# Six-axis robot arm, with an optional puppet stage

## Who needs it
We supply robot arms to builders of machines, stage sets and exhibitions, who build them into their own work. A few of them also want a finished act: a puppet played by the arm.

## What it is
A six-axis robot arm. As an option, it comes on a floor-standing table with a powered puppet on its tool flange.

## Volume
- 1,500 arms a year, few of them with table and puppet

## Performance
- Reach 901 mm, from the first axis to the wrist centre
- Payload 6 kg, its centre of mass within 60 mm of the flange's centre
- Every joint at least 250°/s, the tool's own turn at least 500°/s
- Base turns at least ±150°, tool at least ±300°
- Repeatability 0.05 mm at the tool
- Arm at most 60 kg; with table and puppet at most 135 kg

## What it fits
- Tools to ISO 9409-1-31.5-4-M5
- Customers' base plates: four M10 on a 172 mm square
- Our cabinet, which holds the drives and the stop circuit: 230 V, 2,000 W
- Tools need 24 V at 2 A, signals and three switched air functions at 6 bar, all at the forearm

## Table
- Feet within 700 x 750 mm; the arm's foot 800 to 1,000 mm above the floor
- The floor may be drilled
- Stages have a 110 V outlet for accessories

## Puppet
- 300 to 400 mm from the flange to the top of the neck; the customer dresses it
- Nine movements: it turns, leans and bows, and each arm lifts, swings and bends
- The machine's stop button must stop the puppet too

## Environment
- Indoors, with dust and splashes: the arm to IP54

## Design

**Full stretch sizes the shoulder**

The reach fixes the links. I set the shoulder 25 mm ahead of the first axis, make the upper arm 455 mm, and run the forearm 420 mm with a 35 mm offset at the elbow: 25 + 455 + √(420² + 35²) = 901 mm. The flange sits 80 mm beyond the wrist centre and the load up to 60 mm beyond that, so 6 kg hangs 1,016 mm from the shoulder. That is 60 N m. The links add about 107 N m, if I take 15 kg for the upper arm, 5 kg each for elbow and forearm, and 2 kg for the wrist. The shoulder has to hold 167 N m all day.

A 750 W motor through a 100:1 reducer is rated at 178 N m there. At 80:1 it would give about 150 N m and fail. At 5,000 rpm, 100:1 leaves 300°/s, which makes this the slowest joint. The elbow needs 56 N m and has 80 from 400 W. Roll and bend need about 9 and have 22 each from 100 W. The tool's turn needs 3.5 and has 11. The base lifts nothing. With about 14 kg m² at full stretch, and some 3 more for rotor and wave generator, its peak of 395 N m reaches 360°/s in 0.27 s.

Repeatability picks the reducers. A planetary gearbox with 3 arc minutes of play moves the flange 0.8 mm at 956 mm, so all six are strain wave units with crossed-roller outputs. Belts and spur gears are allowed only ahead of them, where the ratio divides their error.

**Two supports at each big joint**

A one-sided shoulder is simpler, but the base's 395 N m would then tilt a single ring bearing. I hold the arm between two cheeks. The reducer sits on the left and a 105 mm bearing on the right, 155 mm apart, so the same torque becomes a pair of 2.5 kN forces. The motor lies in the arm's hub, in line with its reducer, and the right-hand trunnion is hollow for the cables.

The base follows the same idea. With the motor below and the reducer on top, the only bearing would sit directly under the column. I turn the stack over. The reducer lies low with its output bolted to a steel floor flange, and its housing carries a tube with the motor inside and the column on top. A thin 170 mm bearing steadies the tube near the base's rim, 155 mm above the reducer's rollers. The motor now turns with the column, but five other motors' wires must cross this joint anyway.

**Drives that don't fit across the elbow and wrist**

At the elbow, a 400 W motor with its brake is 88 mm long and the flat reducer 43. Together they need 131 mm, and the fork is 114 mm wide inside. So the motor lies across the upper arm, 165 mm below the joint, and drives it through a 12 mm toothed belt.

The wrist is tighter: 70 mm of motor and 25 of reducer against a 72 mm gap. A tool motor on the nose would avoid a pair of gears, but it would push the load out by 70 mm and add about 5 N m at the shoulder, where the estimate leaves 11. Both motors therefore lie in the forearm behind 6 mm belts. Belts of 325 and 420 mm put them 117.5 and 165 mm from the wrist, so two 40 mm square bodies lie side by side with 7.5 mm between them. Mitre gears turn the second drive into the nose. Bending the wrist then turns the tool by a fiftieth of the bend, and the controller turns it back.

The roll motor stands beside the hollow shaft of its reducer and drives it through spur gears of 25 and 40 teeth. Their 0.1 mm of play on a 20 mm radius, divided by 50, moves the load 0.014 mm at a 140 mm lever.

**Castings, covers and seals**

Most links are hollow and curved, with rooms that no cutter reaches. At 1,500 a year a metal die pays back, and sand cores form the rooms. So base, column, upper arm, elbow, forearm and wrist head are gravity die cast in A356, milled at the seats and painted. They need 1.5 to 2° of draft from the parting. Strength doesn't set the walls: 433 N m at the upper arm's waist, over two 6.5 mm walls about 90 mm apart, gives roughly 7 MPa; even tripled at a window's edge, that is well below the 60 or so that A356-T6 bears in fatigue. Stiffness and filling the die do.

Covers are moulded in PC-ABS. Each rim stands 1 mm off the casting on collars round its screws, so a 1.5 mm foam seal is always squeezed by a third. Trunnions, caps and the bearing plate are turned from 6061. Shafts are C45, hardened and ground, because lip seals run on three of the four. Motors, reducers, bearings, belts and mitre gears are bought.

**Wires through four joints**

An outside cable bundle is easy to replace, but it snags on a customer's machine. The arm's own wires run inside: a rolling loop in the base, a spiral behind the right shoulder cover, half a turn behind the elbow cover, then an acetal pipe of 15 mm bore through the roll axis. They are thin twisted pairs and quads, tied on both sides of each joint they cross. Three valves and the 24 V socket sit in the forearm. The set parts behind a cover on the upper arm, so the wrist's half can be changed alone.

**Table and puppet**

The shoulder can put 433 N m into the table. The whole weighs about 125 kg and its feet reach 315 mm from the middle the short way, so there its weight resists at most 125 × 9.81 × 0.315 = 386 N m. A free table would tip, and the feet are anchored. Aluminium profiles carry a 12.7 mm steel top, and two 100 mm box tubes raise the arm's foot to 875 mm. There are low rails on two sides only, so sheet aprons brace the other two.

The puppet is mostly laser-cut and bent 5052 sheet round nine hobby servos. Less than 0.5 kg sits above the hip; 100 mm out that is 0.5 N m, against 0.67 continuous from a 2 N m servo. The 0.17 left carries only 100 g at the neck's top, so the customer must still say what head and dress weigh. The stage's 110 V outlet feeds it. With the adapter on the forearm, a cord that wears would bring 110 V up the arm, and once worn through it could give someone a shock. So the adapter comes loose with the puppet and plugs in at the outlet, and only 12 V goes up, to a terminal strip on the forearm. At 4 A, ten metres of 0.75 mm² cable lose 1.9 V, which the converter to 7.4 V can spare. The puppet's servo board passes power only while the arm's tool supply is live, so the stop circuit cuts both.

**Building it**

The waist drive is built under the column and lowered into the base. The floor flange's rim is tightened last, once the upper bearing has centred the drive. The upper arm drops between the cheeks, its drive enters from the left and the trunnion from the right. Elbow and wrist are built on the bench. The wires are tied in as the links go together, because the ties at waist and elbow can't be reached later. Zeroing and covers finish the arm: a gauge pin goes into a notch at five axes, and two marks are lined up at the tool.

**Against the brief**

- Reach 901 mm: met. Payload 6 kg: not shown. 167 of 178 N m at the shoulder is too close on estimated link masses, which have to be worked out from the model; the motor's heat in fast cycles at full stretch is to be tested.
- Speed: met, 300°/s at the slowest joint against 250, and 615°/s at the tool against 500.
- Turn: met, ±170° at the base and ±350° at the tool against ±150° and ±300°. The base's turn is to be checked again with the resized stop.
- Repeatability and IP54: to be tested.
- Mass: met by estimate for the arm, 52 kg against 60. Complete, about 125 kg against 135 leaves too little for an estimate, so the pieces have to be added up.
- Tool flange and foot pattern: foot met, four M10 on 172 mm. The flange's threads and pin hole match, but its 40 mm rim and 20 mm recess still need the standard's h8 and H7 in the model.
- Forearm services: met, 24 V at 2 A, four signals and three valves at 6 bar. The puppet's terminal strip covers the air ports and comes off for an air tool.
- 230 V, 2,000 W: to be tested. The motors' ratings add up to 2,200 W, so the cabinet still has to be set to hold its whole draw to 2,000 W.
- Table: met, 630 x 670 mm over the feet against 700 x 750, arm's foot at 875 mm against 800 to 1,000.
- Puppet: met, 336 mm to the neck's top against 300 to 400, nine movements, stopped with the arm. Whether its servos also carry head and dress stays open until the customer gives their weight.

Some weak spots remain. The base's end stop misses its task: it won't hold an overrun at top speed, so software limits and the brake must; if they fail, the arm can swing into someone behind the base. Before any arm is released, the stop has to be resized to absorb ½ × 17 × 6.28² = 335 J plus the motor's push. Even spread over all 20° of turn beyond the brief's ±150°, that loads base and column with 335 / 0.35 + 395 = 1,350 N m, and whether they bear it must be checked. Buffer, nose and lug have to be worked out anew for about 44 mm of stroke and 11 kN, 125 mm from the axis. The model still has the undersized stop, with a buffer 24 mm across. The stops at shoulder, elbow and wrist bend, with buffers 4 to 12 mm thick, need the same sum, and resizing if they fail it. With the puppet on, shoulder, elbow and wrist bend have narrower software limits, and only these and the cabinet's workspace monitor prevent a collision, so both must be proven before release. The puppet's outside leads bend more tightly than robot cable should, and are wear parts; their loops have to be widened to the cable maker's radius. The right cheek of the upper arm's fork freezes late, so I want its first castings X-rayed.

design.py (build123d, millimetres) builds the pieces and their assembly, and ends with product, the parts list, where each made piece names the folder of its shop programs. Its other words: bodies: what moves as one, the first standing still; joins: how the copies of a body hold; joints: a tree, each at 0 in the pose drawn; couples: gears, screws, belts and cables; order: each copy with the way it comes from, and how far; show: about six seconds of the product at work; stands: false if it is held, hung or bolted down; mounted: what a wall, door or bench holds; yearly: how many are made in a year; spec: the ratings, loads, sizes and flows of such a product; drives: what moves each axis; tools: tool points with their payload; harnesses: wires and cables with their ends, holds and runs, cut to length; tolerances: datums, sizes and fits that matter, by piece. Part 1 of 5:

FILE: design.py
"""Six-axis arm of 901 mm reach and 6 kg payload, on its table, with a nine-servo puppet on the flange."""

import math
from bisect import bisect
from collections import defaultdict, namedtuple
from functools import cache
from itertools import accumulate

from build123d import *


def polar(r, degrees, about=(0, 0)):
    return (about[0] + r * math.cos(math.radians(degrees)), about[1] + r * math.sin(math.radians(degrees)))


def ring(circle, count, start=0, about=(0, 0)):
    return [polar(circle / 2, start + 360 * k / count, about) for k in range(count)]


def pairs(*spots):
    return [(side * u, v) for u, v in spots for side in (1, -1)]


def corners(u, v, about=(0, 0)):
    return [(about[0] + a, about[1] + b) for a, b in pairs((u, v), (u, -v))]


# Holes in a face that looks along "face" at "level". Spots are (x, y), (x, z) or (y, z).
# kind: drill, tap (blind), tap through, ream, seat (a round pocket that fits), pocket (one that only clears), notch (a 90 degree cone).
# head, sink: a counterbore's diameter and depth; a head without sink is a countersink. lead: a seat's chamfer, larger where an O-ring goes in.
LEAD_IN = 0.4
Holes = namedtuple("Holes", "face level spots d depth kind head sink lead", defaults=("drill", 0, 0, LEAD_IN))
PITCH = {2: 0.4, 2.5: 0.45, 3: 0.5, 4: 0.7, 5: 0.8, 6: 1, 8: 1.25, 10: 1.5, 12: 1}  # M12 is the fine thread of the round sockets
CLEAR = {2: 2.4, 2.5: 2.9, 3: 3.4, 4: 4.5, 5: 5.5, 6: 6.6, 8: 9, 10: 11}
CENTRE = [(0, 0)]
SLIP, FLOAT = 0.03, 0.15  # off a spigot in a bored seat, and in a milled one
TIGHT, SNUG = 0.01, 0.006  # on the journal of a large bearing, and of a small one; the bearings are ordered with C3 play
DRAFT = 2
FOAM, GASKET, COLLAR = 1.5, 1, 7.2  # a foam seal as cut, the gap that it is squeezed into, and the collars round the screws that keep this gap
REBATE = 5  # round a window, for the seal of a flat lid

# Axes. Each link is drawn upright: z along it, y along its pitch axis, x forward.
SHOULDER = (25, 400)
UPPER_ARM, ELBOW_OFFSET, FOREARM, FLANGE = 455, 35, 420, 80
POSE = {"A1": -38, "A2": 87, "A3": -73.5, "A4": 0, "A5": -17, "A6": 38}
# The bare arm's ranges
TRAVEL = {"A1": (-170, 170), "A2": (-100, 135), "A3": (-120, 156), "A4": (-185, 185), "A5": (-120, 120), "A6": (-350, 350)}
# The cabinet's software limit switches while puppet and terminal strip are on. At any angle of axes 4 and 6 they keep the strip at least 15 from the upper arm,
# and the puppet 15 from the forearm; axis 2 stops it 50 short of the table. The cabinet's workspace monitor guards table and base in other postures
SOFT_LIMITS = {**TRAVEL, "A2": (-88, 135), "A3": (-103, 112), "A5": (-98, 98)}

# Base
BASE_R, BASE_H, BASE_BORE_R = 102, 208, 94
BASE_FLANK = [(BASE_R + 1, -10), (BASE_R - 0.5, 100), (BASE_R + 3, 230)]  # a curve, cut off at foot and top
FOOT, FOOT_H, FOOT_HOLES = 206, 17, 172
BARREL_Z, BARREL_END, BARREL_BLEND = 108, -150, 6
BARREL = (80, 95, 2.8)  # half width, half height, fullness
BARREL_WINDOW = (100, 36, 120)  # width, height and level of the way into the base
STOP_X, STOP_Z, STOP_LUG_HALF, WAIST_BUFFER = -126, 217, 15, (24, 20)
BOX_END = -208
# x, middle height, half width, half height, fullness
BOX_ROWS = [(BARREL_END + 1, BARREL_Z, *BARREL), (-162, 103.5, 78, 89, 2.8), (-185, 96, 72.5, 79, 3.1), (BOX_END, 89, 65.5, 68, 4)]

# Column
RING_R, RING_Z = 107, (209, 240)
CHEEK_R, CHEEK_IN, CHEEK_OUT = 82, 65, 78
CHEEK_FOOT, CHEEK_NECK, CHEEK_BACK = (74, 232), (63, 305), (-72, 320)
SADDLE = [(-112, 232), (112, 232), (112, 239), (84, 257), (62, 277), (46, 284), (18, 303), (-20, 316), (-64, 316), (-80, 286), (-112, 282)]
NOSE = [(100, 218), (126, 219), (126, 223.5), (100, 243)]
# z, x of the crest, y of the crest, radius across
CROWN_ROWS = [(230, 0, 106, 105), (270, 3, 110, 130), (310, 10, 116, 180), (360, 20, 121, 270), (405, 25, 122, 320), (450, 25, 118, 320), (495, 25, 108, 320)]
COVER_WALL = 2.8

# Upper arm. Rows are z, middle x, half depth, half width, fullness.
HUB_R, HUB_HALF = 78, 64
ARM_ROWS = [(-8, 0, 73, 61, 5), (35, 0, 70, 60, 5), (90, 0, 56, 59, 5), (140, 0, 50, 58, 5), (195, 0, 48, 63, 5), (240, 0, 49, 77, 5),
            (290, 0, 52, 93, 5), (340, 0, 57, 103, 5), (400, 0, 65, 109, 5), (UPPER_ARM, 0, 68, 110, 5)]
ARM_WALL = 6.5
HUB_RIBS, HUB_RIB_D = pairs((62, 36)), 16  # half-round, inside the hub: they feed its right wall from the reducer's flange as the casting freezes
FORK_IN, FORK_PLATE, EGG_SEAT = 57, 65, 97
CROTCH = [(-72, 305), (-52, 317), (-30, 330), (-8, 339), (14, 338), (30, 328), (41, 306), (52, 279), (72, 232)]  # x and z of the fork's root
EGG = (59, 32, 85)  # radii at the elbow and at the tail, and the distance between them
EGG_RISE = 15
FLANK_Z, FLANK_Y, FLANK_LEAN, FLANK_LENGTH, FLANK_ARC = 205, -58, 16, 137, 100

# Elbow housing
DRUM_R, DRUM_HALF = 68, 56
NECK_TOP, NECK_R, NECK_BLEND, NECK_BEVEL = 102, 55.5, 10, 1.5
NECK_ROWS = [(-22, -8, 54, 53, 3.4), (10, -15, 57, 54, 3.2), (45, -25, 56, 54.5, 2.6), (62, -27, 58, 54.5, 2.3), (74, -31.5, 55.5, 55, 2.1),
             (92, -ELBOW_OFFSET, NECK_R, NECK_R, 2), (NECK_TOP + 8, -ELBOW_OFFSET, NECK_R, NECK_R, 2)]
LID_AT, LID_LEAN, LID = (-81, 41), 12, (64, 58)

# Forearm, from the wrist centre
FORE_FOOT = NECK_TOP + 1 - FOREARM
FORE_ROWS = [(FORE_FOOT - 4, 0, NECK_R, NECK_R, 2), (-280, 0, 53, 57, 2.5), (-230, 0, 50, 59, 3.3), (-165, 0, 48, 61, 4), (-85, 0, 45, 60.5, 4.2), (0, 0, 42.5, 60, 4.5)]
FORE_WALL = 5.5
WRIST_IN, WRIST_PLATE, FORE_STEP = 36, 43, -288
WRIST_ROOT = [(-60, -90, 28), (-34, -62.5, 23), (-16, -54.5, 13), (0, -53.5, 11), (16, -54.5, 13), (34, -62.5, 23), (60, -90, 28)]  # x, z, rounding
HEAD_R, HEAD_HALF, SNOUT_R, SNOUT_TOP = 40, 35, 33.5, 65.5
HEAD_STEP, SNOUT_ROOT, SNOUT_SEAMS, SEAM = 28, (34.8, 42), (52, 59), 0.6  # the drum's rim, the snout's shoulder, its seam lines and their depth

# A reducer's output face is z = 0 and its body lies below; a motor's face is z = 0 and its shaft points up.
# The motors, and reducers 5 and 6 round flat catalogue gear sets (14 and 12.5 long), are short builds to the maker's order
Motor = namedtuple("Motor", "rating side envelope body brake_d brake cap pilot pilot_h circle thread shaft reach core core_l grams")
MOTORS = {
    "750 W": Motor("230 V, 2.4 N m, 5000 rpm, with resolver and holding brake 3 N m", 80, 102, 52, 64, 20, 16, 50, 3, 70, 5, 14, 32, 46, 36, (1350, 560, 460, 120)),
    "400 W": Motor("230 V, 1.3 N m, 6000 rpm, with resolver and holding brake 1.5 N m", 60, 78, 52, 54, 20, 16, 50, 2, 70, 4, 12, 18, 32, 36, (830, 290, 320, 110)),
    "100 W": Motor("230 V, 0.35 N m, 6000 rpm, with resolver and holding brake 0.4 N m", 40, 52, 38, 36, 18, 14, 30, 2, 46, 3, 8, 12, 20, 26, (270, 90, 120, 70))}
Reducer = namedtuple("Reducer", "kind ratio length proud output nose flange flange_z tail disc recess back shaft out_holes case_holes tapped grams")
BIG = Reducer("size 32", 80, 62, 2, 84, 110, 138, (46, 58), 100, 20, (26, 4), 40, 14, (ring(62, 8), 8), (ring(125, 12, 15), 6), False, (1900, 950, 350))
REDUCERS = {
    1: BIG,
    2: BIG._replace(ratio=100),
    3: Reducer("size 32 flat", 80, 43, 15, 85, 112, 112, (16, 42), 110, 12, (19, 6.2), 64, 12, (ring(70, 8, 22.5), 5), (ring(101, 12, 15), 4), True, (1000, 750, 300)),
    4: Reducer("size 20 hollow shaft", 50, 38, 2, 64, 75, 98, (28, 38), 96, 12, (20, 12), 26, 20, (ring(50, 6, 30), 5), (ring(88, 8, 22.5)[:7], 4), False, (500, 290, 190)),
    5: Reducer("size 20 flat", 80, 25, 7, 56, 70, 70, (8, 24), 69, 8, (19, 6.2), 41, 8, (ring(46, 8, 135)[:7], 3), (ring(63, 8, 22.5), 3), True, (200, 170, 115)),
    6: Reducer("size 17 flat", 50, 26, 0, 44, 60, 60, (2, 25), 59, 11, (30, 2), 16, 8, (ring(21, 4, 22.5), 4), (ring(53, 6), 3), False, (250, 140, 50))}
# One screw on the axis draws each wave generator onto its shaft. floor: where the hub's bore ends; hole: the way through the output.
# Behind a belt, the screw comes through the shaft, and the hub's tip runs in a second bearing, in the output's recess
Hub = namedtuple("Hub", "floor top screw length hole")
HUBS = {1: Hub(-36, -31, 5, 16, 12), 2: Hub(-36, -31, 5, 16, 12), 3: Hub(-26.5, -13, 4, 50, 16.5), 5: Hub(-15.5, -9, 3, 35, 16.5), 6: Hub(-14, -12, 3, 10, 7)}
TIP_BEARING, TIPPED = "698", (3, 5)
MOTOR_1, MOTOR_3, MOTOR_WRIST = MOTORS.values()
PLUG_FLAT, PLUG_APART = 10, 8
BEARINGS = {"17008": (170, 186, 8, 230), "6821": (105, 130, 13, 340), "6812": (60, 78, 10, 105), "6809": (45, 58, 7, 40), "6901": (12, 24, 6, 11), "698": (8, 19, 6, 7)}
SEALS = {1: (170, 190, 10, 110), 2: (110, 130, 12, 70), 4: (75, 90, 8, 25), 6: (40, 47, 4, 4), "pipe": (18, 24, 3, 1), "elbow input": (15, 21, 3, 1), "wrist input": (12, 16, 3, 1)}
INPUT_BEARINGS, INPUT_SEALS = {3: "6901", 5: "698", 6: "698"}, {3: "elbow input", 5: "wrist input", 6: "wrist input"}  # a lip seal keeps the grease from each belt
WEAR_SLEEVE = (0.3, 10)  # wall and width of the hard track under the waist's seal
Belt = namedtuple("Belt", "length width teeth bore")
BELT_PITCH = 5
BELTS = {3: Belt(450, 12, 24, 12), 5: Belt(325, 6, 18, 8), 6: Belt(420, 6, 18, 8)}
SPAN = {axis: (b.length - b.teeth * BELT_PITCH) / 2 for axis, b in BELTS.items()}
CAP_FLANGE, PULLEY_BOSS = 2.5, 1.5  # from a cheek's face out to its pulley
PLATE_T, PLATE_TAB, ADJUSTER_H = 2.28, 11.5, 7
BLOCK = (22, 9, 11)
BLOCK_HOLES = Holes("+Z", BLOCK[2], pairs((7, 0)), CLEAR[3], BLOCK[2], head=6.8)
ADJUSTER_HOLE = Holes("+Y", BLOCK[1] / 2, [(0, ADJUSTER_H)], 4, BLOCK[1], "tap through")
GEAR_MODULE, PINION_TEETH, WHEEL_TEETH, MITRE_TEETH, BACKLASH = 1, 25, 40, 20, 0.05
GEAR_WIDTH = {PINION_TEETH: 8, WHEEL_TEETH: 7}
POST_D, POST_L = 12, 18  # the cables lie across a tie post's end, and their tie goes through its eye
POST_EYE = Holes("+X", POST_D / 2, [(0, 12.5)], 6, POST_D)
POST_TAP = Holes("-Z", 0, CENTRE, 4, 10.5, "tap through")

# Zeroing: at its reference angle (A1 0, A2 0, A3 90, A4 0, A5 45), a gauge's pin is pushed into a notch in the next link; axis 6 has two marks.
GAUGE_2, GAUGE_3, GAUGE_5, MARK_WAY = polar(70, 137.5), (49, -45), (46, 45), 22.5  # those of axes 2, 3 and 5, and the direction of axis 6's marks
GAUGE_STUDS = {"Gauge cartridge": 3, "Medium gauge cartridge": 7.5, "Long gauge cartridge": 13.5}
# On axes 1 and 4 a holder on the link that stands still reaches over the joint: z = 0 is its foot, and the gauge stands on its origin.
HOLDER_W, HOLDER_Y, HOLDER_Z = 10, (-21.5, -6, 4), (2.5, 5.5)  # tail, step and tip; step and top
HOLDER_HOLES = {"screws": Holes("+Z", HOLDER_Z[1], [(0, -9.5), (0, -17)], CLEAR[3], HOLDER_Z[1], head=6.8),
                "gauge": Holes("+Z", HOLDER_Z[1], CENTRE, 3, HOLDER_Z[1] - HOLDER_Z[0], "tap through")}
HOLDER_1, HOLDER_4, HOLDER_4_WAY = (105.2, 213), (55, NECK_TOP + 5), 50  # the foot's radius and the gauge's level


def zero_notch(face, level, spot, d=4):
    return Holes(face, level, [spot], d, d / 2, "notch")


def holder_taps(face, holder):
    return Holes(face, holder[0], [(0, holder[1] + y) for _, y in HOLDER_HOLES["screws"].spots], 3, 5.5, "tap")


def post_screw(face, level, spot, wall):
    """The hole through a wall on whose far side a tie post stands."""
    return Holes(face, level, [spot], CLEAR[4], wall, head=9.1)


def motor_spots(motor):
    return ring(motor.circle, 4, 45)


def plate_ears(motor):
    return pairs((motor.side / 2 + 8, 10 if motor is MOTOR_3 else -20))


def plate_reach(motor):
    """From the motor's axis to the face that the adjusting screw pushes."""
    return motor.side / 2 + 10


def slide_taps(face, level, motor, z):
    """The threads for a motor plate and its tension block."""
    return [Holes(face, level, [(x, z + v) for x, v in plate_ears(motor)], 4, 9.5, "tap"),
            Holes(face, level, [(x, z + plate_reach(motor) + 9) for x, _ in BLOCK_HOLES.spots], 3, 6.5, "tap")]


def spots_of(screws, lift=0):
    return [(x, z + lift) for (x, z), _ in screws]


def sideways(*spots):
    return [(spot, 0 if spot[0] > 0 else 180) for spot in pairs(*spots)]


# Cover screws: the spot, and the way its scallop opens
BOX_SCREWS = [*((spot, 90 - spot[0] / 2) for spot in pairs((36, 189))), *((spot, 270 + spot[0] / 2) for spot in pairs((34, 24))), *sideways((72, BARREL_Z))]
SHOULDER_SCREWS = [*((polar(75.5, a, SHOULDER), a) for a in range(-20, 161, 45)), ((-59, 366), 170), ((57, 308), 0), ((-66, 312), 180), *((spot, 270) for spot in pairs((38, 247)))]
SHOULDER_SEAT = 18  # these screws lie in short, wide scallops at the crown's edge
BELT_COVER_SCREWS = [((0, UPPER_ARM + 58), 90), *sideways((54, 415), (47, 350), (34, 245)), ((0, 231), 270)]
EGG_SCREWS = [*((polar(53, a), a) for a in (0, 60, 120, 180)), ((42, -60), -20), ((-42, -60), 200), ((0, -111), 270)]
FLANK_SCREWS = sideways((31, 42), (34, 116))
FORK_SCREWS = [((0, 33), 90), *sideways((33, -24), (35, -80), (37, -160), (33, -262))]
WRIST_SCREWS = [FORK_SCREWS[0], *sideways((33, 0))]
LEFT_FORK_SCREWS = [*WRIST_SCREWS, *FORK_SCREWS[1:5], *sideways((35, -104), (37, -187)), *FORK_SCREWS[-2:]]
FORK_SEAT = 3.5
WRIST_RING, FORK_DIMPLE, RELIEF = (42, 54), (12, -58), 0.8  # on the left fork cover: a sunk ring round the wrist's axis; a round hollow and its z; their depth
BELT_COVER_SCOOP = (UPPER_ARM + 72, 20)  # centre and radius of the hollow round its top screw
BELT_COVER_TAIL, FORK_COVER_SEAM = 221, -170  # the right fork cover is one moulding with a seam line

# Axis 1 and the base
FLOOR_SEAT, FLOOR_TOP, FLOOR_D, FLOOR_PILOT, BASE_FLOOR = 12, 24, 180, 144, 30
FLOOR_SPOTS = ring(162, 12)
CARRIER_FOOT = FLOOR_TOP + BIG.flange_z[1]
MOTOR_1_Z, CARRIER_BORE, CARRIER_TUBE, CARRIER_FLANGE, CARRIER_UNDER = CARRIER_FOOT + 10, 106, 118, 183, 135
BEARING_1_Z, CARRIER_JOURNAL, CARRIER_LEAD = 189.5, BEARINGS["17008"][0] + TIGHT, (3.5, 6)  # the 30 degree lead-in opens the seal's lip
CARRIER_SPOTS = [polar(76, a) for a in range(15, 360, 30) if a != 195]
LOOP_ENDS = [(81, 105), (75.5, 150)]  # radius and direction of the saddles for the waist's cable loop, on the base and on the carrier
CABLE_SLOT, CABLE_SLOT_W = [polar(72.5, 184), polar(72.5, 210)], 20
BOARD_X = -126
RESOLVER_BOARD, RESOLVER_BOARD_Z = (96, 60), 68
INTERFACE_BOARD, INTERFACE_BOARD_Z = (72, 40), 160
SERVO_BOARD, BOARD_T = (76, 54), 1.6


def board_spots(size, about=(0, 0)):
    return corners(size[0] / 2 - 4.5, size[1] / 2 - 4.5, about)


BASE_HOLES = {
    "recess": Holes("-Z", 0, CENTRE, FLOOR_D + 1, FLOOR_SEAT, "pocket"),
    "pilot": Holes("-Z", FLOOR_SEAT, CENTRE, FLOOR_PILOT, 14, "seat", lead=1),
    "floor screws": Holes("-Z", FLOOR_SEAT, FLOOR_SPOTS, 6, 12.5, "tap"),
    "tie mount": Holes("-Z", FLOOR_SEAT, [polar(*LOOP_ENDS[0])], 4, BASE_FLOOR - FLOOR_SEAT, "tap through", head=6, sink=8),
    "locating pins": Holes("-Z", 0, pairs((60, -94)), 6, 8, "ream"),
    "seal": Holes("+Z", BASE_H, CENTRE, SEALS[1][1], SEALS[1][2], "seat"),
    "bearing": Holes("+Z", BASE_H - SEALS[1][2], CENTRE, BEARINGS["17008"][1], BASE_H - SEALS[1][2] - BEARING_1_Z, "seat"),
    "gauge holder": holder_taps("+Y", HOLDER_1),
    "bolt seats": Holes("+Z", FOOT_H + 4, corners(FOOT_HOLES / 2 + 20, FOOT_HOLES / 2 + 20), 80, 5, "pocket"),
    "foot bolts": Holes("-Z", 0, corners(FOOT_HOLES / 2, FOOT_HOLES / 2), CLEAR[10], FOOT_H - 1),
    "stop": Holes("+Z", STOP_Z, [(STOP_X, 0)], 10, 22.5, "tap"),
    "box screws": Holes("-X", BARREL_END, spots_of(BOX_SCREWS), 4, 9, "tap"),
    "earth": Holes("-X", BOARD_X, [(-58, 80)], 4, 9, "tap"),
    "board screws": Holes("-X", BOARD_X, board_spots(RESOLVER_BOARD, (0, RESOLVER_BOARD_Z)) + board_spots(INTERFACE_BOARD, (0, INTERFACE_BOARD_Z)), 3, 8, "tap")}
FLOOR_HOLES = {
    "rim": Holes("-Z", 0.5, FLOOR_SPOTS, CLEAR[6], FLOOR_SEAT - 0.5, head=11, sink=6.5),
    "output": Holes("-Z", 0.5, BIG.out_holes[0], CLEAR[8], FLOOR_TOP - 0.5, head=15, sink=10)}
CARRIER_HOLES = {
    "reducer": Holes("-Z", CARRIER_FOOT, BIG.case_holes[0], 6, 12, "tap"),
    "motor": Holes("-Z", CARRIER_FOOT + 4.5, motor_spots(MOTOR_1), CLEAR[5], 5.5, head=11.3),
    "column": Holes("-Z", CARRIER_FLANGE, CARRIER_SPOTS, CLEAR[6], RING_Z[0] - CARRIER_FLANGE),
    "tie mount": Holes("+Z", RING_Z[0], [polar(*LOOP_ENDS[1])], 4, RING_Z[0] - CARRIER_FLANGE, "tap through", head=6, sink=16)}
PANEL, PANEL_Z, PANEL_T = (120, 124), 88, 3.04
BOX_HOLES = Holes("-Y", -BARREL_END, spots_of(BOX_SCREWS), 5, 5)
PANEL_WINDOW = (91, 104, 14, (0, PANEL_Z))
BOX_GATE = (24, 6)  # the flat under the box where its gate is sawn off
PANEL_SPOTS = corners(54, 30, (0, PANEL_Z))
MOTOR_SOCKET, DATA_SOCKET, USER_SOCKET, AIR_INLET, EARTH_STUD = (-4, 106), (-24, 50), (6, 50), (32, 50), (40, 72)
RELIEF_TAP = Holes("+Z", PANEL_T, [(18, 68)], 12, PANEL_T, "tap through")  # the air of a burst hose leaves the hollow links here
LOCK_WASHER, RING_LUG = (4.3, 8, 0.5), 0.8
MOTOR_SOCKET_SPOTS, DATA_SOCKET_SPOTS = corners(32, 23), pairs((15, 0))

# Axis 2
OUTPUT_2, CAP_BORE, CAP_RIM = 97, 139, 6
MOTOR_2_Y = OUTPUT_2 - BIG.flange_z[1] - 10
CAP_CIRCLE, TRUNNION_SPOTS = 147, ring(96, 6)
CAP_SPOTS = ring(CAP_CIRCLE, 8, -5) + ring(CAP_CIRCLE, 8, 10)  # in pairs between the cover's screws; class 12.9: 1000 N m by friction
TRUNNION_PILOT, TRUNNION_BORE, RETAINER_T = 88, 83, 3.04
BEARING_2_Y = -CHEEK_IN - 0.5
RETAINER_Y = BEARING_2_Y - BEARINGS["6821"][2]
COLUMN_ROOM = [(-104, 223), (104, 223), (104, 232), (79, 249), (57, 269), (42, 277), (14, 296), (-21, 308), (-59, 308), (-75, 279), (-104, 275)]
COLUMN_WINDOW = (56, 38, 12, (-26, 278))
CHEEK_TIE_TURN = -40  # this tie aims the cables at the rim of their spiral
COLUMN_HOLES = {
    "pilot": Holes("-Z", RING_Z[0], CENTRE, CARRIER_TUBE, 6, "seat"),
    "carrier": Holes("-Z", RING_Z[0], CARRIER_SPOTS, 6, 16, "tap"),
    "cap bore": Holes("+Y", CHEEK_OUT, [SHOULDER], CAP_BORE, CHEEK_OUT - CHEEK_IN + 1, "seat", lead=1),
    "cap screws": Holes("+Y", CHEEK_OUT, [(x + SHOULDER[0], z + SHOULDER[1]) for x, z in CAP_SPOTS], 4, CHEEK_OUT - CHEEK_IN, "tap through"),
    "left cover": Holes("+Y", CHEEK_OUT, spots_of(SHOULDER_SCREWS), 4, 8.5, "tap"),
    "bearing": Holes("-Y", -CHEEK_OUT, [SHOULDER], BEARINGS["6821"][1], CHEEK_OUT - CHEEK_IN + 1, "seat"),
    "right cover": Holes("-Y", -CHEEK_OUT, spots_of(SHOULDER_SCREWS), 4, 8.5, "tap"),
    "zero notch": zero_notch("+Y", RING_R, (0, HOLDER_1[1])),
    "accessory threads": Holes("-Y", -RING_R, pairs((10, 224)), 3, 5, "tap"),
    "centre mark": zero_notch("-Y", -RING_R, (0, 224), 2),
    "gauge": Holes("-Y", -CHEEK_OUT, [(SHOULDER[0] + GAUGE_2[0], SHOULDER[1] + GAUGE_2[1])], 3, CHEEK_OUT - CHEEK_IN, "tap through"),
    "tie mount": Holes("-Y", -CHEEK_OUT, [(12, 308)], 4, 8.5, "tap")}
CAP_HOLES = {
    "rim": Holes("+Y", CHEEK_OUT + CAP_RIM, CAP_SPOTS, CLEAR[4], CAP_RIM),
    "output": Holes("+Y", OUTPUT_2 + 8, BIG.out_holes[0], CLEAR[8], 8)}
CAP_NOTCHES = Holes("+Y", CHEEK_OUT + CAP_RIM, [polar(77, a) for _, a in SHOULDER_SCREWS[:5]], 20, CAP_RIM + 0.2, "pocket")
ADAPTER_HOLES = {
    "rim": Holes("+Y", MOTOR_2_Y + 10, BIG.case_holes[0], CLEAR[6], 10),
    "motor": Holes("+Y", MOTOR_2_Y + 5.5, motor_spots(MOTOR_1), CLEAR[5], 5.5, head=11.3)}
TRUNNION_2_HOLES = Holes("-Y", RETAINER_Y, TRUNNION_SPOTS, CLEAR[4], -HUB_HALF - RETAINER_Y)

# Axis 3
ELBOW_AT = (0, UPPER_ARM)
OUTPUT_3 = FORK_IN - REDUCERS[3].length
MOTOR_3_Z = UPPER_ARM - SPAN[3]
ELBOW_TRUNNION_SPOTS, ELBOW_TRUNNION_PILOT = ring(75, 6), 64
FORK_TIE, FORK_TIE_TURN = (-14, UPPER_ARM - 68), 35  # this tie aims the cables at the rim of their spiral
INPUT_CAP_CIRCLES = {3: 74, 5: 50}
INPUT_CAP_SPOTS = {3: ring(INPUT_CAP_CIRCLES[3], 3, 90), 5: ring(INPUT_CAP_CIRCLES[5], 3, 30)}


def at_elbow(spots):
    return [(x, z + UPPER_ARM) for x, z in spots]


ARM_HOLES = {
    "reducer 2 bore": Holes("+Y", HUB_HALF, CENTRE, BIG.flange, HUB_HALF - MOTOR_2_Y, "seat"),
    "reducer 2": Holes("+Y", MOTOR_2_Y, BIG.case_holes[0], 6, 16, "tap through"),
    "input bore": Holes("+Y", FORK_PLATE, [ELBOW_AT], REDUCERS[3].back, 11, "seat", lead=1),
    "input cap": Holes("+Y", FORK_PLATE, at_elbow(INPUT_CAP_SPOTS[3]), 3, 10, "tap through"),
    "reducer 3": Holes("+Y", FORK_PLATE, at_elbow(REDUCERS[3].case_holes[0]), CLEAR[4], 10, head=8, sink=4.2),
    **dict(zip(("motor plate", "tension block"), slide_taps("+Y", FORK_PLATE, MOTOR_3, MOTOR_3_Z))),
    "belt cover": Holes("+Y", FORK_PLATE, spots_of(BELT_COVER_SCREWS), 4, 9.5, "tap"),
    "trunnion 2 bore": Holes("-Y", -HUB_HALF, CENTRE, TRUNNION_PILOT, 9, "seat"),
    "trunnion 2": Holes("-Y", -HUB_HALF, TRUNNION_SPOTS, 4, 8, "tap through"),
    "tie post": post_screw("-Y", -HUB_HALF, (0, 60.5), 8),
    "zero notch": zero_notch("-Y", -HUB_HALF, GAUGE_2),
    "gauge face": Holes("-Y", -FORK_PLATE - 2, at_elbow([polar(*GAUGE_3)]), 14, 2, "pocket"),
    "gauge": Holes("-Y", -FORK_PLATE, at_elbow([polar(*GAUGE_3)]), 3, 8, "tap through"),
    "trunnion 3 face": Holes("-Y", -FORK_PLATE - 2, [ELBOW_AT], 88, 2, "pocket"),
    "mount face": Holes("-Y", -FORK_PLATE - 2, [FORK_TIE], 30, 2, "pocket"),
    "trunnion 3 bore": Holes("-Y", -FORK_PLATE, [ELBOW_AT], ELBOW_TRUNNION_PILOT, 9, "seat"),
    "trunnion 3": Holes("-Y", -FORK_PLATE, at_elbow(ELBOW_TRUNNION_SPOTS), 4, 8, "tap through"),
    "tie mount": Holes("-Y", -FORK_PLATE, [FORK_TIE], 4, 8, "tap through"),
    "elbow cover": Holes("-Y", -EGG_SEAT, spots_of(EGG_SCREWS, UPPER_ARM), 4, 10, "tap")}
FLANK_HOLES = Holes("-Y", 0, spots_of(FLANK_SCREWS), 4, 8.5, "tap")

# Axis 4
ROLL_AT = (-ELBOW_OFFSET, 0)
PINION_WAY = -30
MOTOR_4_AT, MOTOR_4_Z = polar(GEAR_MODULE * (PINION_TEETH + WHEEL_TEETH) / 2, PINION_WAY, ROLL_AT), 58
GEAR_FLOOR, GEAR_Z, OUTPUT_4 = MOTOR_4_Z + 5, MOTOR_4_Z + 10, 120
REDUCER_4_Z = OUTPUT_4 - REDUCERS[4].length
SIDE_PLATE, SIDE_PLATE_PILOT, SIDE_PLATE_SPOTS = 126, 104, ring(114, 6)
ROOM_3 = OUTPUT_3 + REDUCERS[3].proud - 1
SEALING_CAP = (22, 4)  # it shuts the hole through which the tip bearing of reducer 3 is pressed in
ELBOW_HOLES = {
    "reducer 3 room": Holes("+Y", DRUM_HALF, CENTRE, REDUCERS[3].flange + 2, DRUM_HALF - ROOM_3, "pocket"),
    "reducer 3 seat": Holes("+Y", ROOM_3, CENTRE, REDUCERS[3].output, ROOM_3 - OUTPUT_3, "seat"),
    "reducer 3": Holes("-Y", OUTPUT_3 - 8, REDUCERS[3].out_holes[0], CLEAR[5], 8, head=11.3),
    "tip bearing": Holes("+Y", OUTPUT_3, CENTRE, BEARINGS[TIP_BEARING][1] + 1, 8),
    "sealing cap": Holes("-Y", OUTPUT_3 - 8, CENTRE, *SEALING_CAP, "seat"),
    "plate recess": Holes("-Y", -DRUM_HALF, CENTRE, SIDE_PLATE + 0.5, 6, "pocket"),
    "plate seat": Holes("-Y", 6 - DRUM_HALF, CENTRE, SIDE_PLATE_PILOT, 9, "seat", lead=1),
    "plate": Holes("-Y", 6 - DRUM_HALF, SIDE_PLATE_SPOTS, 4, 9.5, "tap"),
    "tie post": post_screw("+Y", ROOM_3, (-48, 0), ROOM_3 - OUTPUT_3 + 8)._replace(head=8, sink=10),
    "reducer 4 seat": Holes("+Z", NECK_TOP, [ROLL_AT], REDUCERS[4].flange, NECK_TOP - REDUCER_4_Z, "seat"),
    "wheel room": Holes("+Z", REDUCER_4_Z, [ROLL_AT], 72, REDUCER_4_Z - GEAR_FLOOR, "pocket"),
    "pinion room": Holes("+Z", REDUCER_4_Z, [MOTOR_4_AT], 32, REDUCER_4_Z - GEAR_FLOOR, "pocket"),
    "motor pad": Holes("-Z", MOTOR_4_Z - 5, [MOTOR_4_AT], 50.4, 5, "pocket"),
    "motor pilot": Holes("+Z", GEAR_FLOOR, [MOTOR_4_AT], MOTOR_WRIST.pilot, 8, "seat"),
    "grease port": Holes("+X", 26, [(0, REDUCER_4_Z - 4)], 5, 26, "tap through", head=9.5, sink=6.5),
    "pipe seal": Holes("+Z", GEAR_FLOOR, [ROLL_AT], *SEALS["pipe"][1:3], "seat"),
    "pipe": Holes("+Z", GEAR_FLOOR, [ROLL_AT], 19, 7),
    "motor": Holes("+Z", REDUCER_4_Z, ring(MOTOR_WRIST.circle, 2, 45, MOTOR_4_AT), CLEAR[3], REDUCER_4_Z - MOTOR_4_Z, head=6, sink=REDUCER_4_Z - GEAR_FLOOR),
    "reducer 4": Holes("+Z", REDUCER_4_Z, [(x - ELBOW_OFFSET, y) for x, y in REDUCERS[4].case_holes[0]], 4, 11.5, "tap")}
HOLDER_4_SEAT = Holes("+X", HOLDER_4[0] + 4, [(0, NECK_TOP - 8)], 22, 4, "pocket")
HOLDER_4_TAPS = holder_taps("+X", HOLDER_4)._replace(depth=6.5, kind="tap through")
NOTCH_4 = zero_notch("+X", NECK_R + 0.7, (0, HOLDER_4[1] - FOREARM))
LID_WINDOW = (40, 34, 8, (0, -3))
LID_HOLES = Holes("-X", 0, corners(LID[0] / 2 - 6, LID[1] / 2 - 6), 4, 6.5, "tap")
PIPE = (15, 18)
# The cable coil of axis 4 breathes in a smooth, slit liner. It stands on the foot's screws, under the tie post, and springs out against valve block and walls.
COIL_AT, COIL_R = (10.2, 0), 27
LINER_R, LINER_T, LINER_H, LINER_Z, LINER_GAP = 33.2, 1, 80, OUTPUT_4 - FOREARM + 15, 1  # the gap lies against the wall
LINER_FLAT = 2 * (WRIST_IN - LINER_R)

# Axes 5 and 6
FORE_SEAT = OUTPUT_4 - FOREARM
OUTPUT_5, OUTPUT_6 = WRIST_IN - REDUCERS[5].length, 66
REDUCER_6_Z = OUTPUT_6 - REDUCERS[6].length
CARTRIDGE_SEAT, CARTRIDGE_D, CARTRIDGE_SPOTS, GEAR_ROOM = -27.5, 57.5, ring(51, 8, 22.5), 36
# Each mitre shaft has a bearing on both sides of its collar. A wave washer preloads them the way the gear thrusts, and a shim behind the gear sets the mesh.
MITRE_BACK, SHIM = 20.5, (8.1, 11, 0.5)
WAVE_WASHER, WAVE_ROOM = (15.4, 18.6, 0.25), 1  # bore, outside and thickness; its fitted height
_, MITRE_SEAT, MITRE_WIDTH, _ = BEARINGS[INPUT_BEARINGS[6]]
MITRE_NEAR = MITRE_BACK + SHIM[2]  # from the cones' apex to the nearer bearing
MITRE_COLLAR = MITRE_NEAR + MITRE_WIDTH
ROOM_5 = OUTPUT_5 + REDUCERS[5].proud - 0.5
VALVE_Z, VALVE_PAD, OUTLET_SEAT, OUTLET_D, VALVE_BOSS = -228, -41, -45, 48, 30
OUTLET_HOLES = Holes("+Z", 4, ring(39, 2, 90), CLEAR[3], 4, head=6.8)
WRIST_SOCKET_Z, SOCKET_PLATE, SOCKET_PAD, SOCKET_Y, SPARE_Y = -171, (56, 26), -40, 8, -12
SOCKET_PLATE_SPOTS = corners(SOCKET_PLATE[0] / 2 - 5, SOCKET_PLATE[1] / 2 - 5)
ACCESS_PLUG = (10.1, 6)
NUMBER_FIELD = (-50, [(16, -266), (16, -282)], 10)  # an oval flat for the serial number: its x, its two centres and its width
FORE_WINDOWS = [(44, 98, 6, (0, -141.5)), (56, 62, 10, (0, -237))]
FORE_HOLES = {
    "seal": Holes("-Z", FORE_FOOT, CENTRE, SEALS[4][1], SEALS[4][2], "seat"),
    "reducer 4 room": Holes("-Z", FORE_FOOT + SEALS[4][2], CENTRE, 80, 7.5, "pocket"),
    "reducer 4 seat": Holes("-Z", FORE_SEAT - 1.5, CENTRE, REDUCERS[4].output, 1.5, "seat"),
    "reducer 4": Holes("-Z", FORE_SEAT, REDUCERS[4].out_holes[0], CLEAR[5], 10),
    "pipe": Holes("-Z", FORE_SEAT, CENTRE, PIPE[1], 10, "ream"),
    "input bore": Holes("+Y", WRIST_PLATE, CENTRE, REDUCERS[5].back, 10, "seat", lead=1),
    "input cap": Holes("+Y", WRIST_PLATE, INPUT_CAP_SPOTS[5], 3, 9, "tap through"),
    "reducer 5": Holes("+Y", WRIST_PLATE, REDUCERS[5].case_holes[0], CLEAR[3], 9, head=6, sink=3.2),
    **dict(zip(("plate 5", "block 5"), slide_taps("+Y", WRIST_PLATE, MOTOR_WRIST, -SPAN[5]))),
    "left cover": Holes("+Y", WRIST_PLATE, spots_of(LEFT_FORK_SCREWS), 4, 8.5, "tap"),
    "bearing": Holes("-Y", -WRIST_PLATE, CENTRE, BEARINGS["6809"][1], 8, "seat"),
    **dict(zip(("plate 6", "block 6"), slide_taps("-Y", -WRIST_PLATE, MOTOR_WRIST, -SPAN[6]))),
    "right cover": Holes("-Y", -WRIST_PLATE, spots_of(FORK_SCREWS), 4, 8.5, "tap"),
    "tie post": post_screw("-Y", -WRIST_PLATE, (28, -198.5), WRIST_PLATE - WRIST_IN),
    "gauge": Holes("+Y", WRIST_PLATE, [polar(*GAUGE_5)], 3, 7, "tap through"),
    "driver holes": Holes("+Z", -48, REDUCERS[4].out_holes[0], 9, 23),  # through the fork's root, in line with the foot's screws
    "air outlet": Holes("-X", -52, [(0, VALVE_Z)], OUTLET_D + 1, 52 + OUTLET_SEAT, "pocket"),
    "valve boss": Holes("-X", OUTLET_SEAT, [(0, VALVE_Z)], VALVE_BOSS, 5, "seat"),
    "valve screws": Holes("-X", OUTLET_SEAT, [(0, VALVE_Z + z) for _, z in OUTLET_HOLES.spots], CLEAR[3], 4),
    "socket plate": Holes("-X", OUTLET_SEAT, [(y, WRIST_SOCKET_Z + z) for y, z in SOCKET_PLATE_SPOTS], 3, 5, "tap through"),
    "user socket": Holes("-X", OUTLET_SEAT, [(SOCKET_Y, WRIST_SOCKET_Z)], 12, 5, "tap through"),
    "spare port": Holes("-X", OUTLET_SEAT, [(SPARE_Y, WRIST_SOCKET_Z)], 8, 5, "tap through")}
HEAD_HOLES = {
    "reducer 5 room": Holes("+Y", HEAD_HALF, CENTRE, REDUCERS[5].flange + 1, HEAD_HALF - ROOM_5, "pocket"),
    "reducer 5 seat": Holes("+Y", ROOM_5, CENTRE, REDUCERS[5].output, ROOM_5 - OUTPUT_5, "seat"),
    "reducer 5": Holes("-Y", CARTRIDGE_SEAT, REDUCERS[5].out_holes[0], 3.6, OUTPUT_5 - CARTRIDGE_SEAT, head=6, sink=10),
    "zero notch": zero_notch("+Y", SNOUT_R + 0.2, (0, GAUGE_5[0])),
    "cartridge seat": Holes("-Y", -HEAD_HALF, CENTRE, CARTRIDGE_D, HEAD_HALF + CARTRIDGE_SEAT, "seat"),
    "gear room": Holes("-Y", CARTRIDGE_SEAT, CENTRE, GEAR_ROOM, OUTPUT_5 + 1 - CARTRIDGE_SEAT, "seat", lead=1),  # reducer 5 and the cartridge shut its ends
    "grease port": Holes("-X", -HEAD_R - 1, [(0, 8.5)], 5, 27, "tap through", head=9.5, sink=4.5),  # the mitre gears take 10 g of the reducers' grease
    "cartridge": Holes("-Y", CARTRIDGE_SEAT, CARTRIDGE_SPOTS, 2.5, 6, "tap"),
    "reducer 6 seat": Holes("+Z", SNOUT_TOP, CENTRE, REDUCERS[6].flange, SNOUT_TOP - REDUCER_6_Z, "seat"),
    "bearing seat": Holes("+Z", REDUCER_6_Z, CENTRE, MITRE_SEAT, REDUCER_6_Z - MITRE_NEAR + WAVE_ROOM, "seat"),  # the reducer's back shuts it, and takes the mitre gear's thrust
    "shaft": Holes("+Z", MITRE_NEAR - WAVE_ROOM, CENTRE, 17, 6),
    "reducer 6": Holes("+Z", REDUCER_6_Z, REDUCERS[6].case_holes[0], 3, 6.5, "tap")}
CARTRIDGE_HOLES = Holes("-Y", -WRIST_IN, CARTRIDGE_SPOTS, CLEAR[2.5], WRIST_IN + CARTRIDGE_SEAT, head=5, sink=3.5)
SNOUT_CAP_TOP = 75
SNOUT_CAP_HOLES = Holes("+Z", SNOUT_CAP_TOP, REDUCERS[6].case_holes[0], CLEAR[3], SNOUT_CAP_TOP - OUTPUT_6, head=6, sink=5)
SNOUT_CAP_MARK = zero_notch("+Z", SNOUT_CAP_TOP, polar(22.5, MARK_WAY), 2)
DOWEL, DOWEL_PROUD = (4, 10), 5.5  # it is pressed into the tool flange, and slides into the output of reducer 6
FLANGE_DOWEL = Holes("+Z", -REDUCERS[6].recess[1], [polar(11.5, 67.5)], DOWEL[0] + 0.02, DOWEL_PROUD + 0.5)
FLANGE_HOLES = {  # ISO 9409-1-31.5-4-M5, with three more threads
    "tool screws": Holes("+Z", FLANGE, ring(31.5, 8)[1:], 5, 8.5, "tap"),
    "tool pin": Holes("+Z", FLANGE, ring(31.5, 8)[:1], 5, 5, "ream"),
    "output": Holes("+Z", FLANGE, REDUCERS[6].out_holes[0], CLEAR[4], 16, head=7.4, sink=10),  # class 12.9: 41 N m by friction
    "zero mark": zero_notch("+Z", FLANGE, polar(18.2, MARK_WAY), 2),
    "dowel": Holes("-Z", OUTPUT_6 - 2, FLANGE_DOWEL.spots, DOWEL[0] - TIGHT, 5)}  # ground after hardening
NOTCH_3 = zero_notch("-Y", -DRUM_HALF, polar(GAUGE_3[0], GAUGE_3[1] + 90))
SIDE_PLATE_HOLES = Holes("-Y", -DRUM_HALF, SIDE_PLATE_SPOTS, CLEAR[4], 6, head=9.1)
TRUNNION_3_HOLES = Holes("-Y", -FORK_PLATE - 4, ELBOW_TRUNNION_SPOTS, CLEAR[4], 4)


def turned(outside, inside=()):
    """The half section of a turned piece from (diameter, from, to) steps in rising order, with its outer corners broken."""
    points = [(d / 2, z) for d, *ends in outside for z in ends]
    points += [(d / 2, z) for d, *ends in inside for z in ends][::-1] or [(0, points[-1][1]), (0, points[0][1])]
    outline = []
    for a, p, b in zip(points[-1:] + points, points, points[1:] + points[:1]):
        proud = (p[0] - a[0]) * (b[1] - p[1]) > (p[1] - a[1]) * (b[0] - p[0])
        if proud and p[0] and min(math.dist(a, p), math.dist(p, b)) > 2 * LEAD_IN:
            outline += [tuple(u + (v - u) * LEAD_IN / math.dist(p, q) for u, v in zip(p, q)) for q in (a, b)]
        else:
            outline.append(p)
    return outline


def gear_blank(outside, shaft):
    """Bored to the shaft's flat; the broach opens the rest of the D."""
    r, low, high = flat_at(shaft), outside[0][1], outside[-1][2]
    return [*turned(outside)[:-2], (r + 1, high), (r, high - 1), (r, low + 1), (r + 1, low)]


def flat_at(d):
    return d / 2 - (0.5 if d != 12 else 1)


def seal_floor(axis):
    """Where the lip seal stops in an input cap, behind the bearing."""
    return CAP_FLANGE - BEARINGS[INPUT_BEARINGS[axis]][2] - SEALS[INPUT_SEALS[axis]][2] - 1


def input_cap_outline(axis, plate):
    """z = 0 is the cheek's outer face; the spigot passes the cheek and centres the reducer."""
    (_, outside, width, _), seal = BEARINGS[INPUT_BEARINGS[axis]], SEALS[INPUT_SEALS[axis]][1]
    return turned([(REDUCERS[axis].back - SLIP, -plate - 2, 0), (INPUT_CAP_CIRCLES[axis] + 7, 0, CAP_FLANGE)],
                  [(seal - 1.5, -plate - 2, seal_floor(axis)), (seal, seal_floor(axis), CAP_FLANGE - width), (outside, CAP_FLANGE - width, CAP_FLANGE)])


# O-rings: the bore that each seals, and where its groove lies on the spigot
O_RINGS = {"Floor flange": (FLOOR_PILOT, 18), "Output cap": (CAP_BORE, 72), "Bearing plate": (SIDE_PLATE_PILOT, -46.5),
           "Elbow input cap": (REDUCERS[3].back, -4), "Wrist input cap": (REDUCERS[5].back, -4), "Mitre cartridge": (GEAR_ROOM, -23.5)}
GROOVE, FACE_GROOVE = (2.7, 1.6), (2.1, 1.15)  # width and depth
BACK_RINGS, OUTPUT_5_RING = {3: 66, 5: 42}, 37  # bores of the O-rings that lie in the reducers' faces

# Half sections of the turned pieces
FLOOR_OUTLINE = turned([(FLOOR_D, 0.5, FLOOR_SEAT), (FLOOR_PILOT - FLOAT, FLOOR_SEAT, FLOOR_TOP), (BIG.recess[0] - SLIP, FLOOR_TOP, FLOOR_TOP + 3)])

CARRIER_OUTLINE = turned(
    [(BIG.flange, CARRIER_FOOT, CARRIER_FLANGE - 4), (CARRIER_JOURNAL, CARRIER_FLANGE - 4, RING_Z[0]), (CARRIER_TUBE - FLOAT, RING_Z[0], RING_Z[0] + 4)],
    [(BIG.tail, CARRIER_FOOT, CARRIER_FOOT + 4.5), (MOTOR_1.pilot, CARRIER_FOOT + 4.5, MOTOR_1_Z), (CARRIER_BORE, MOTOR_1_Z, RING_Z[0] + 4)])
CARRIER_WAIST = [(95, 95), (63, 99), (CARRIER_TUBE / 2, 104), (CARRIER_TUBE / 2, CARRIER_FLANGE - 8), (63, CARRIER_FLANGE - 3.5), (95, CARRIER_FLANGE - 1)]
CARRIER_RAMP = [(CARRIER_JOURNAL / 2, CARRIER_FLANGE + CARRIER_LEAD[1]), (CARRIER_JOURNAL / 2 - CARRIER_LEAD[0], CARRIER_FLANGE)]
CAP_OUTLINE = turned(
    [(CAP_BORE - SLIP, CHEEK_IN + 1, CHEEK_OUT), (CAP_CIRCLE + 8, CHEEK_OUT, CHEEK_OUT + CAP_RIM), (126, CHEEK_OUT + CAP_RIM, OUTPUT_2 + 8)],
    [(SEALS[2][1], CHEEK_IN + 1, CHEEK_OUT), (113, CHEEK_OUT, OUTPUT_2 - 1.6), (BIG.output, OUTPUT_2 - 1.6, OUTPUT_2), (0, OUTPUT_2, OUTPUT_2 + 8)])
ADAPTER_OUTLINE = turned([(BIG.flange - FLOAT, MOTOR_2_Y, MOTOR_2_Y + 10)], [(MOTOR_1.pilot, MOTOR_2_Y, MOTOR_2_Y + 5.5), (BIG.tail, MOTOR_2_Y + 5.5, MOTOR_2_Y + 10)])
TRUNNION_2_OUTLINE = turned([(BEARINGS["6821"][0] + TIGHT, RETAINER_Y, BEARING_2_Y), (111, BEARING_2_Y, -HUB_HALF), (TRUNNION_PILOT - SLIP, -HUB_HALF, 3 - HUB_HALF)],
                            [(TRUNNION_BORE, RETAINER_Y, 3 - HUB_HALF)])
TRUNNION_3_OUTLINE = turned([(84, -FORK_PLATE - 4, -FORK_PLATE), (ELBOW_TRUNNION_PILOT - SLIP, -FORK_PLATE, -FORK_IN), (BEARINGS["6812"][0] + TIGHT, -FORK_IN, 10 - DRUM_HALF)],
                            [(52, -FORK_PLATE - 4, 10 - DRUM_HALF)])
SIDE_PLATE_OUTLINE = turned([(SIDE_PLATE, -DRUM_HALF, 6 - DRUM_HALF), (SIDE_PLATE_PILOT - FLOAT, 6 - DRUM_HALF, 13 - DRUM_HALF)],
                            [(BEARINGS["6812"][1], -DRUM_HALF, 10 - DRUM_HALF), (74, 10 - DRUM_HALF, 13 - DRUM_HALF)])
INPUT_CAP_OUTLINES = {3: input_cap_outline(3, FORK_PLATE - FORK_IN), 5: input_cap_outline(5, WRIST_PLATE - WRIST_IN)}
INPUT_CAP_HOLES = {axis: Holes("+Z", CAP_FLANGE, spots, CLEAR[3], CAP_FLANGE) for axis, spots in INPUT_CAP_SPOTS.items()}
INPUT_CAP_NOTCH = Holes("+Z", CAP_FLANGE, spots_of(WRIST_SCREWS), 15, CAP_FLANGE + 0.2, "pocket")
CARTRIDGE_END, CARTRIDGE_NOSE = -WRIST_PLATE - CAP_FLANGE, 1 - MITRE_NEAR
CARTRIDGE_FLOOR = CARTRIDGE_END + MITRE_WIDTH + WAVE_ROOM  # the wave washer's seat
CARTRIDGE_SEAL = CARTRIDGE_FLOOR + SEALS["wrist input"][2] + 1
CARTRIDGE_OUTLINE = turned(
    [(BEARINGS["6809"][0] + TIGHT, CARTRIDGE_END, -WRIST_IN), (48, -WRIST_IN, -HEAD_HALF), (CARTRIDGE_D - SLIP, -HEAD_HALF, CARTRIDGE_SEAT), (GEAR_ROOM - FLOAT, CARTRIDGE_SEAT, CARTRIDGE_NOSE)],
    [(MITRE_SEAT, CARTRIDGE_END, CARTRIDGE_FLOOR), (SEALS["wrist input"][1], CARTRIDGE_FLOOR, CARTRIDGE_SEAL), (14.5, CARTRIDGE_SEAL, -MITRE_COLLAR), (MITRE_SEAT, -MITRE_COLLAR, CARTRIDGE_NOSE)])
SNAP_RING, RING_GROOVE = (44, 48.5, 0.8), 0.9  # the ring behind the wrist bearing, and its groove's width
SNOUT_CAP_OUTLINE = turned([(64, OUTPUT_6, SNOUT_CAP_TOP)], [(SEALS[6][1], OUTPUT_6, OUTPUT_6 + 4.5), (41, OUTPUT_6 + 4.5, SNOUT_CAP_TOP)])
FLANGE_OUTLINE = turned([(REDUCERS[6].recess[0] - SLIP, OUTPUT_6 - 2, OUTPUT_6 + 0.3), (SEALS[6][0], OUTPUT_6 + 0.3, FLANGE)], [(0, OUTPUT_6 - 2, FLANGE - 10), (20, FLANGE - 10, FLANGE)])
PIPE_FOOT, PIPE_D, PIPE_BARB = MOTOR_4_Z + 1 - FOREARM, PIPE[1] - 0.05, PIPE[1] + 0.7
PIPE_BLANK = turned([(PIPE_D, PIPE_FOOT, FORE_SEAT - 4), (PIPE_BARB, FORE_SEAT - 1, FORE_SEAT + 10), (24, FORE_SEAT + 10, FORE_SEAT + 12)], [(PIPE[0], PIPE_FOOT, FORE_SEAT + 12)])
PIPE_NECK = (FORE_SEAT - 0.6, FORE_SEAT + 10)  # between barb and collar; longer than the cast wall is thick
OUTLET_OUTLINE = turned([(OUTLET_D, 0, 4)], [(VALVE_BOSS + 0.3, 0, 4)])
POST_OUTLINE = turned([(POST_D, 0, POST_L)])
GEAR_BORES = {PINION_TEETH: MOTOR_WRIST.shaft, WHEEL_TEETH: REDUCERS[4].shaft + 5}
PINION_OUTLINE = gear_blank([(16, -7.5, 0), (GEAR_MODULE * (PINION_TEETH + 2), 0, 8)], GEAR_BORES[PINION_TEETH])
WHEEL_OUTLINE = gear_blank([(GEAR_MODULE * (WHEEL_TEETH + 2), 0, 7), (34, 7, 13)], GEAR_BORES[WHEEL_TEETH])
GEAR_SCREWS = {PINION_TEETH: Holes("+X", 8, [(0, -4)], 3, 5, "tap through"), WHEEL_TEETH: Holes("+X", 17, [(0, 10)], 3, 5, "tap through")}
# Shafts: diameter, collar's diameter, then along z: end, collar from, collar to, end; and the length of the flat at each end
Shaft = namedtuple("Shaft", "d collar z flats")
SHAFTS = {"Elbow input shaft": Shaft(12, 15, (-24, -11, -3.5, 18), (12, 14)), "Wrist input shaft": Shaft(8, 12, (-16, -10, -3.5, 10.5), (5.5, 7.5)),
          "Mitre input shaft": Shaft(8, 12, (9, MITRE_COLLAR, -CARTRIDGE_END - MITRE_WIDTH, 55), (10.5, 9)),
          "Mitre output shaft": Shaft(8, 11, (9, MITRE_COLLAR, REDUCER_6_Z - MITRE_WIDTH, OUTPUT_6 + HUBS[6].floor), (10.5, 8))}
SHAFT_HOLES = {name: Holes("+Z", SHAFTS[name].z[3], CENTRE, *hole)
               for name, hole in (("Elbow input shaft", (CLEAR[4], 42)), ("Wrist input shaft", (CLEAR[3], 26.5)), ("Mitre output shaft", (3, 9, "tap")))}

# Table and riser
FOOT_Z = 875
RISER = (100, 6, 208)  # square, wall, length
TABLE, TOP_T, PROFILE = (590, 630), 12.7, 40
TABLE_Z = FOOT_Z - RISER[0]
FRAME_Z = TABLE_Z - TOP_T
LEG_AT = (TABLE[0] / 2 - PROFILE / 2, TABLE[1] / 2 - PROFILE / 2)
LEG_FOOT, SHELF_Z, SHELF_T = 24, 520, 3.04
RAILS = {"Front rail": TABLE[0] - 2 * PROFILE, "Side rail": TABLE[1] - 2 * PROFILE}
RAIL_LEVELS = (FRAME_Z - PROFILE / 2, SHELF_Z - PROFILE / 2)
SLOT, SLOT_LIP, CORE = 8.2, 4, 6.8
BRACE, BRACE_HOLE = 40, 22
RISER_SPOTS = corners(80, FOOT_HOLES / 2)
TOP_SCREWS = Holes("+Z", TOP_T, [*corners(*LEG_AT), (-LEG_AT[0], 0), (0, LEG_AT[1]), (0, -LEG_AT[1])], CLEAR[8], TOP_T, head=18)
TOP_WINDOWS = [(56, 100, 3, (225, 140)), (36, 32, 3, (185, 75))]
TOP_ROUND = ((240, 262), 26)
TOP_SMALL = [(-238, -45), (-120, -182), (170, 10), (120, 155), (210, 225), (240, 208), (280, -90), (280, 53), *((268, y) for y in (-100, -57, -10, 40, 250))]
SHELF_SPOTS = corners(LEG_AT[0], 200)
APRON_H, APRON_Z = 380, 250  # a shear panel between the front legs, and one between the rear legs
APRON_SPOTS = corners(LEG_AT[0], APRON_H / 2 - 20)

# Puppet, from the flange face
PUPPET_POSE = {"waist": 42, "lean": 4, "bow": 27, "shoulder": -20, "swing": 0, "elbow": 8}
PUPPET_TRAVEL = {"waist": (-20, 100), "lean": (-25, 25), "bow": (-20, 50), "shoulder": (-80, 40), "swing": (-15, 45), "elbow": (-30, 60)}
DISC_D, DISC_T, DRUM_D, DRUM_H, DECK_D = 160, 3.04, 110, 60, 140
DRUM_SPOTS = ring(100, 4, 45)
DECK_Z = DISC_T + DRUM_H
TRAY, TRAY_AT, DECK_TIES = (106, 80), (92, 0), [(138, -28), (138, 28)]
BAR, BAR_Y, BAR_SPOTS = (168, 12), -46, pairs((50, 0))
CONVERTER, CONVERTER_AT, PILLAR = (56, 50, 22), (77, 0), 26
CONVERTER_SPOTS = [(0, 18), (0, -18)]
BRACKET_T, LINK_T = 1.9, 1.52
# Every servo hangs by its lugs. length, width: its case; middle: the case's, from the output; lugs: their length, and their faces below the horn
Servo = namedtuple("Servo", "length width middle z lug_length lug_z lug_spots screw")
STANDARD_SERVO = Servo(40, 20, 10, (-44, -6), 54, (-19, -16.5), corners(24, 5), 3)
MICRO_SERVO = Servo(23, 12, 5.5, (-31, -4), 33, (-11, -9), pairs((14.5, 0)), 2)
SERVO_PLAY = 0.4  # in a bracket's window
SERVO_LUGS, HORN_SPOTS, MICRO_HORN_SPOTS = [(x + STANDARD_SERVO.middle, y) for x, y in STANDARD_SERVO.lug_spots], ring(14, 4), pairs((4.5, 0))
WAIST_Z, HIP_Z, CHEST_Z, AXLE = DECK_Z + DISC_T + PILLAR - STANDARD_SERVO.lug_z[0], 165, 224, 50
CRADLE_END, CRADLE_SIDE, CRADLE_OFF = 23, 19, AXLE / 2 + STANDARD_SERVO.lug_z[0]  # its flanges from the output, and its face from the axle's middle
SPINE_SPOTS, CHEST_SPOTS = pairs((6, 5)), [(-8, 4.5), (-8, -7)]  # where yoke and chest are bolted to their cradles
WEB_Y, NECK_Y = 12.5, -3.5
SHOULDER_AT = (32, -1, 46)
CHEST = (2 * (SHOULDER_AT[0] + MICRO_SERVO.lug_z[0]), 23, 2 * (SHOULDER_AT[2] - MICRO_SERVO.middle - CRADLE_SIDE))
ARM_SERVOS, LINK = 25, (20, 14, 16)  # from the swing's servo to the elbow's; a link's reach, drop and width
HAND_ROD, HAND_AT = 40, 26
NECK_OUTLINE = turned([(8, 0, 12), (20, 12, 50)])
NECK_HOLE = Holes("-Z", 0, CENTRE, 3, 9, "tap")
PAD_T = 6
STRIP_AT, STRIP_SIDE, STRIP_LEAN, STRIP_TURN, STRAP_Z = (-49.3, -22, -246), 23, 2.3, 9.5, (-235, -262)
CORD_AT, CORD_D = (0, 61.2, 122), 5.2  # where a tie holds the puppet's cord on the upper arm


# ---------------------------------------------------------------- ways of building

def at_y(y):
    """A sketch plane whose coordinates are x and z; it looks toward -y."""
    return Plane.XZ.offset(-y)


def mouths(holes, lift=0):
    """A place at each hole's mouth, with z pointing out of the metal."""
    sign, axis = (1 if holes.face[0] == "+" else -1), "XYZ".index(holes.face[1])
    out = [sign * (k == axis) for k in range(3)]
    points = [[*spot[:axis], holes.level + sign * lift, *spot[axis:]] for spot in holes.spots]
    return [Plane(tuple(p), x_dir=(0, 1, 0) if axis == 0 else (1, 0, 0), z_dir=tuple(out)).location for p in points]


def hole_outline(h):
    r, mouth = h.d / 2, []
    if h.kind == "notch":
        return [(0, 0), (r, 0), (0, -r)]
    if h.head:
        mouth = [(h.head / 2, 0), (h.head / 2, -h.sink), (r, -h.sink)] if h.sink else [(h.head / 2, 0), (r, r - h.head / 2)]
    elif h.kind == "seat":
        mouth = [(r + h.lead, 0), (r, -h.lead)]
    floor = [(r, -h.depth), (0, -h.depth)]
    if h.kind == "tap":
        core, deep = (h.d - PITCH[h.d]) / 2, h.depth + 2 * PITCH[h.d]
        floor = [(r, -h.depth), (core, -h.depth), (core, -deep), (0, -deep)]
    return [(0, 0), *(mouth or [(r, 0)]), *floor]


def machine(*groups, frame=Location()):
    """Takes these holes out of the piece that is being built."""
    for holes in groups:
        tool = revolved(hole_outline(holes))
        add([frame * place * tool for place in mouths(holes)], mode=Mode.SUBTRACT)


def revolved(outline, about="z"):
    """A solid of revolution from (radius, length) corners."""
    with BuildPart() as piece:
        with BuildSketch(Plane.XZ if about == "z" else Plane.XY):
            add(outlined(outline))
        revolve(axis=Axis.Z if about == "z" else Axis.Y)
    return piece.part


def outlined(points, radius=0):
    with BuildSketch() as sketch:
        with BuildLine():
            Polyline(*points, close=True)
        make_face()
        if radius:
            fillet(sketch.vertices(), radius)
    return sketch.sketch


def sleeve(bore, outside, z0, z1):
    return [(bore / 2, z0), (outside / 2, z0), (outside / 2, z1), (bore / 2, z1)]


def oblong(width, height, radius, at=(0, 0)):
    with BuildSketch() as sketch:
        with Locations(at):
            RectangleRounded(width, height, radius)
    return sketch.sketch


def slab(sketch, y0, y1, taper=0):
    """An outline in x and z, from y0 to y1; with taper it narrows toward y1."""
    with BuildPart() as piece:
        with BuildSketch(at_y(y0)):
            add(sketch)
        extrude(amount=y0 - y1, taper=taper)
    return piece.part


def drafted(sketch, half, taper=DRAFT):
    """An outline on the parting plane y = 0, drawn out both ways with draft."""
    with BuildPart() as piece:
        add(slab(sketch, 0, -half, taper))
        mirror(about=Plane.XZ)
    return piece.part
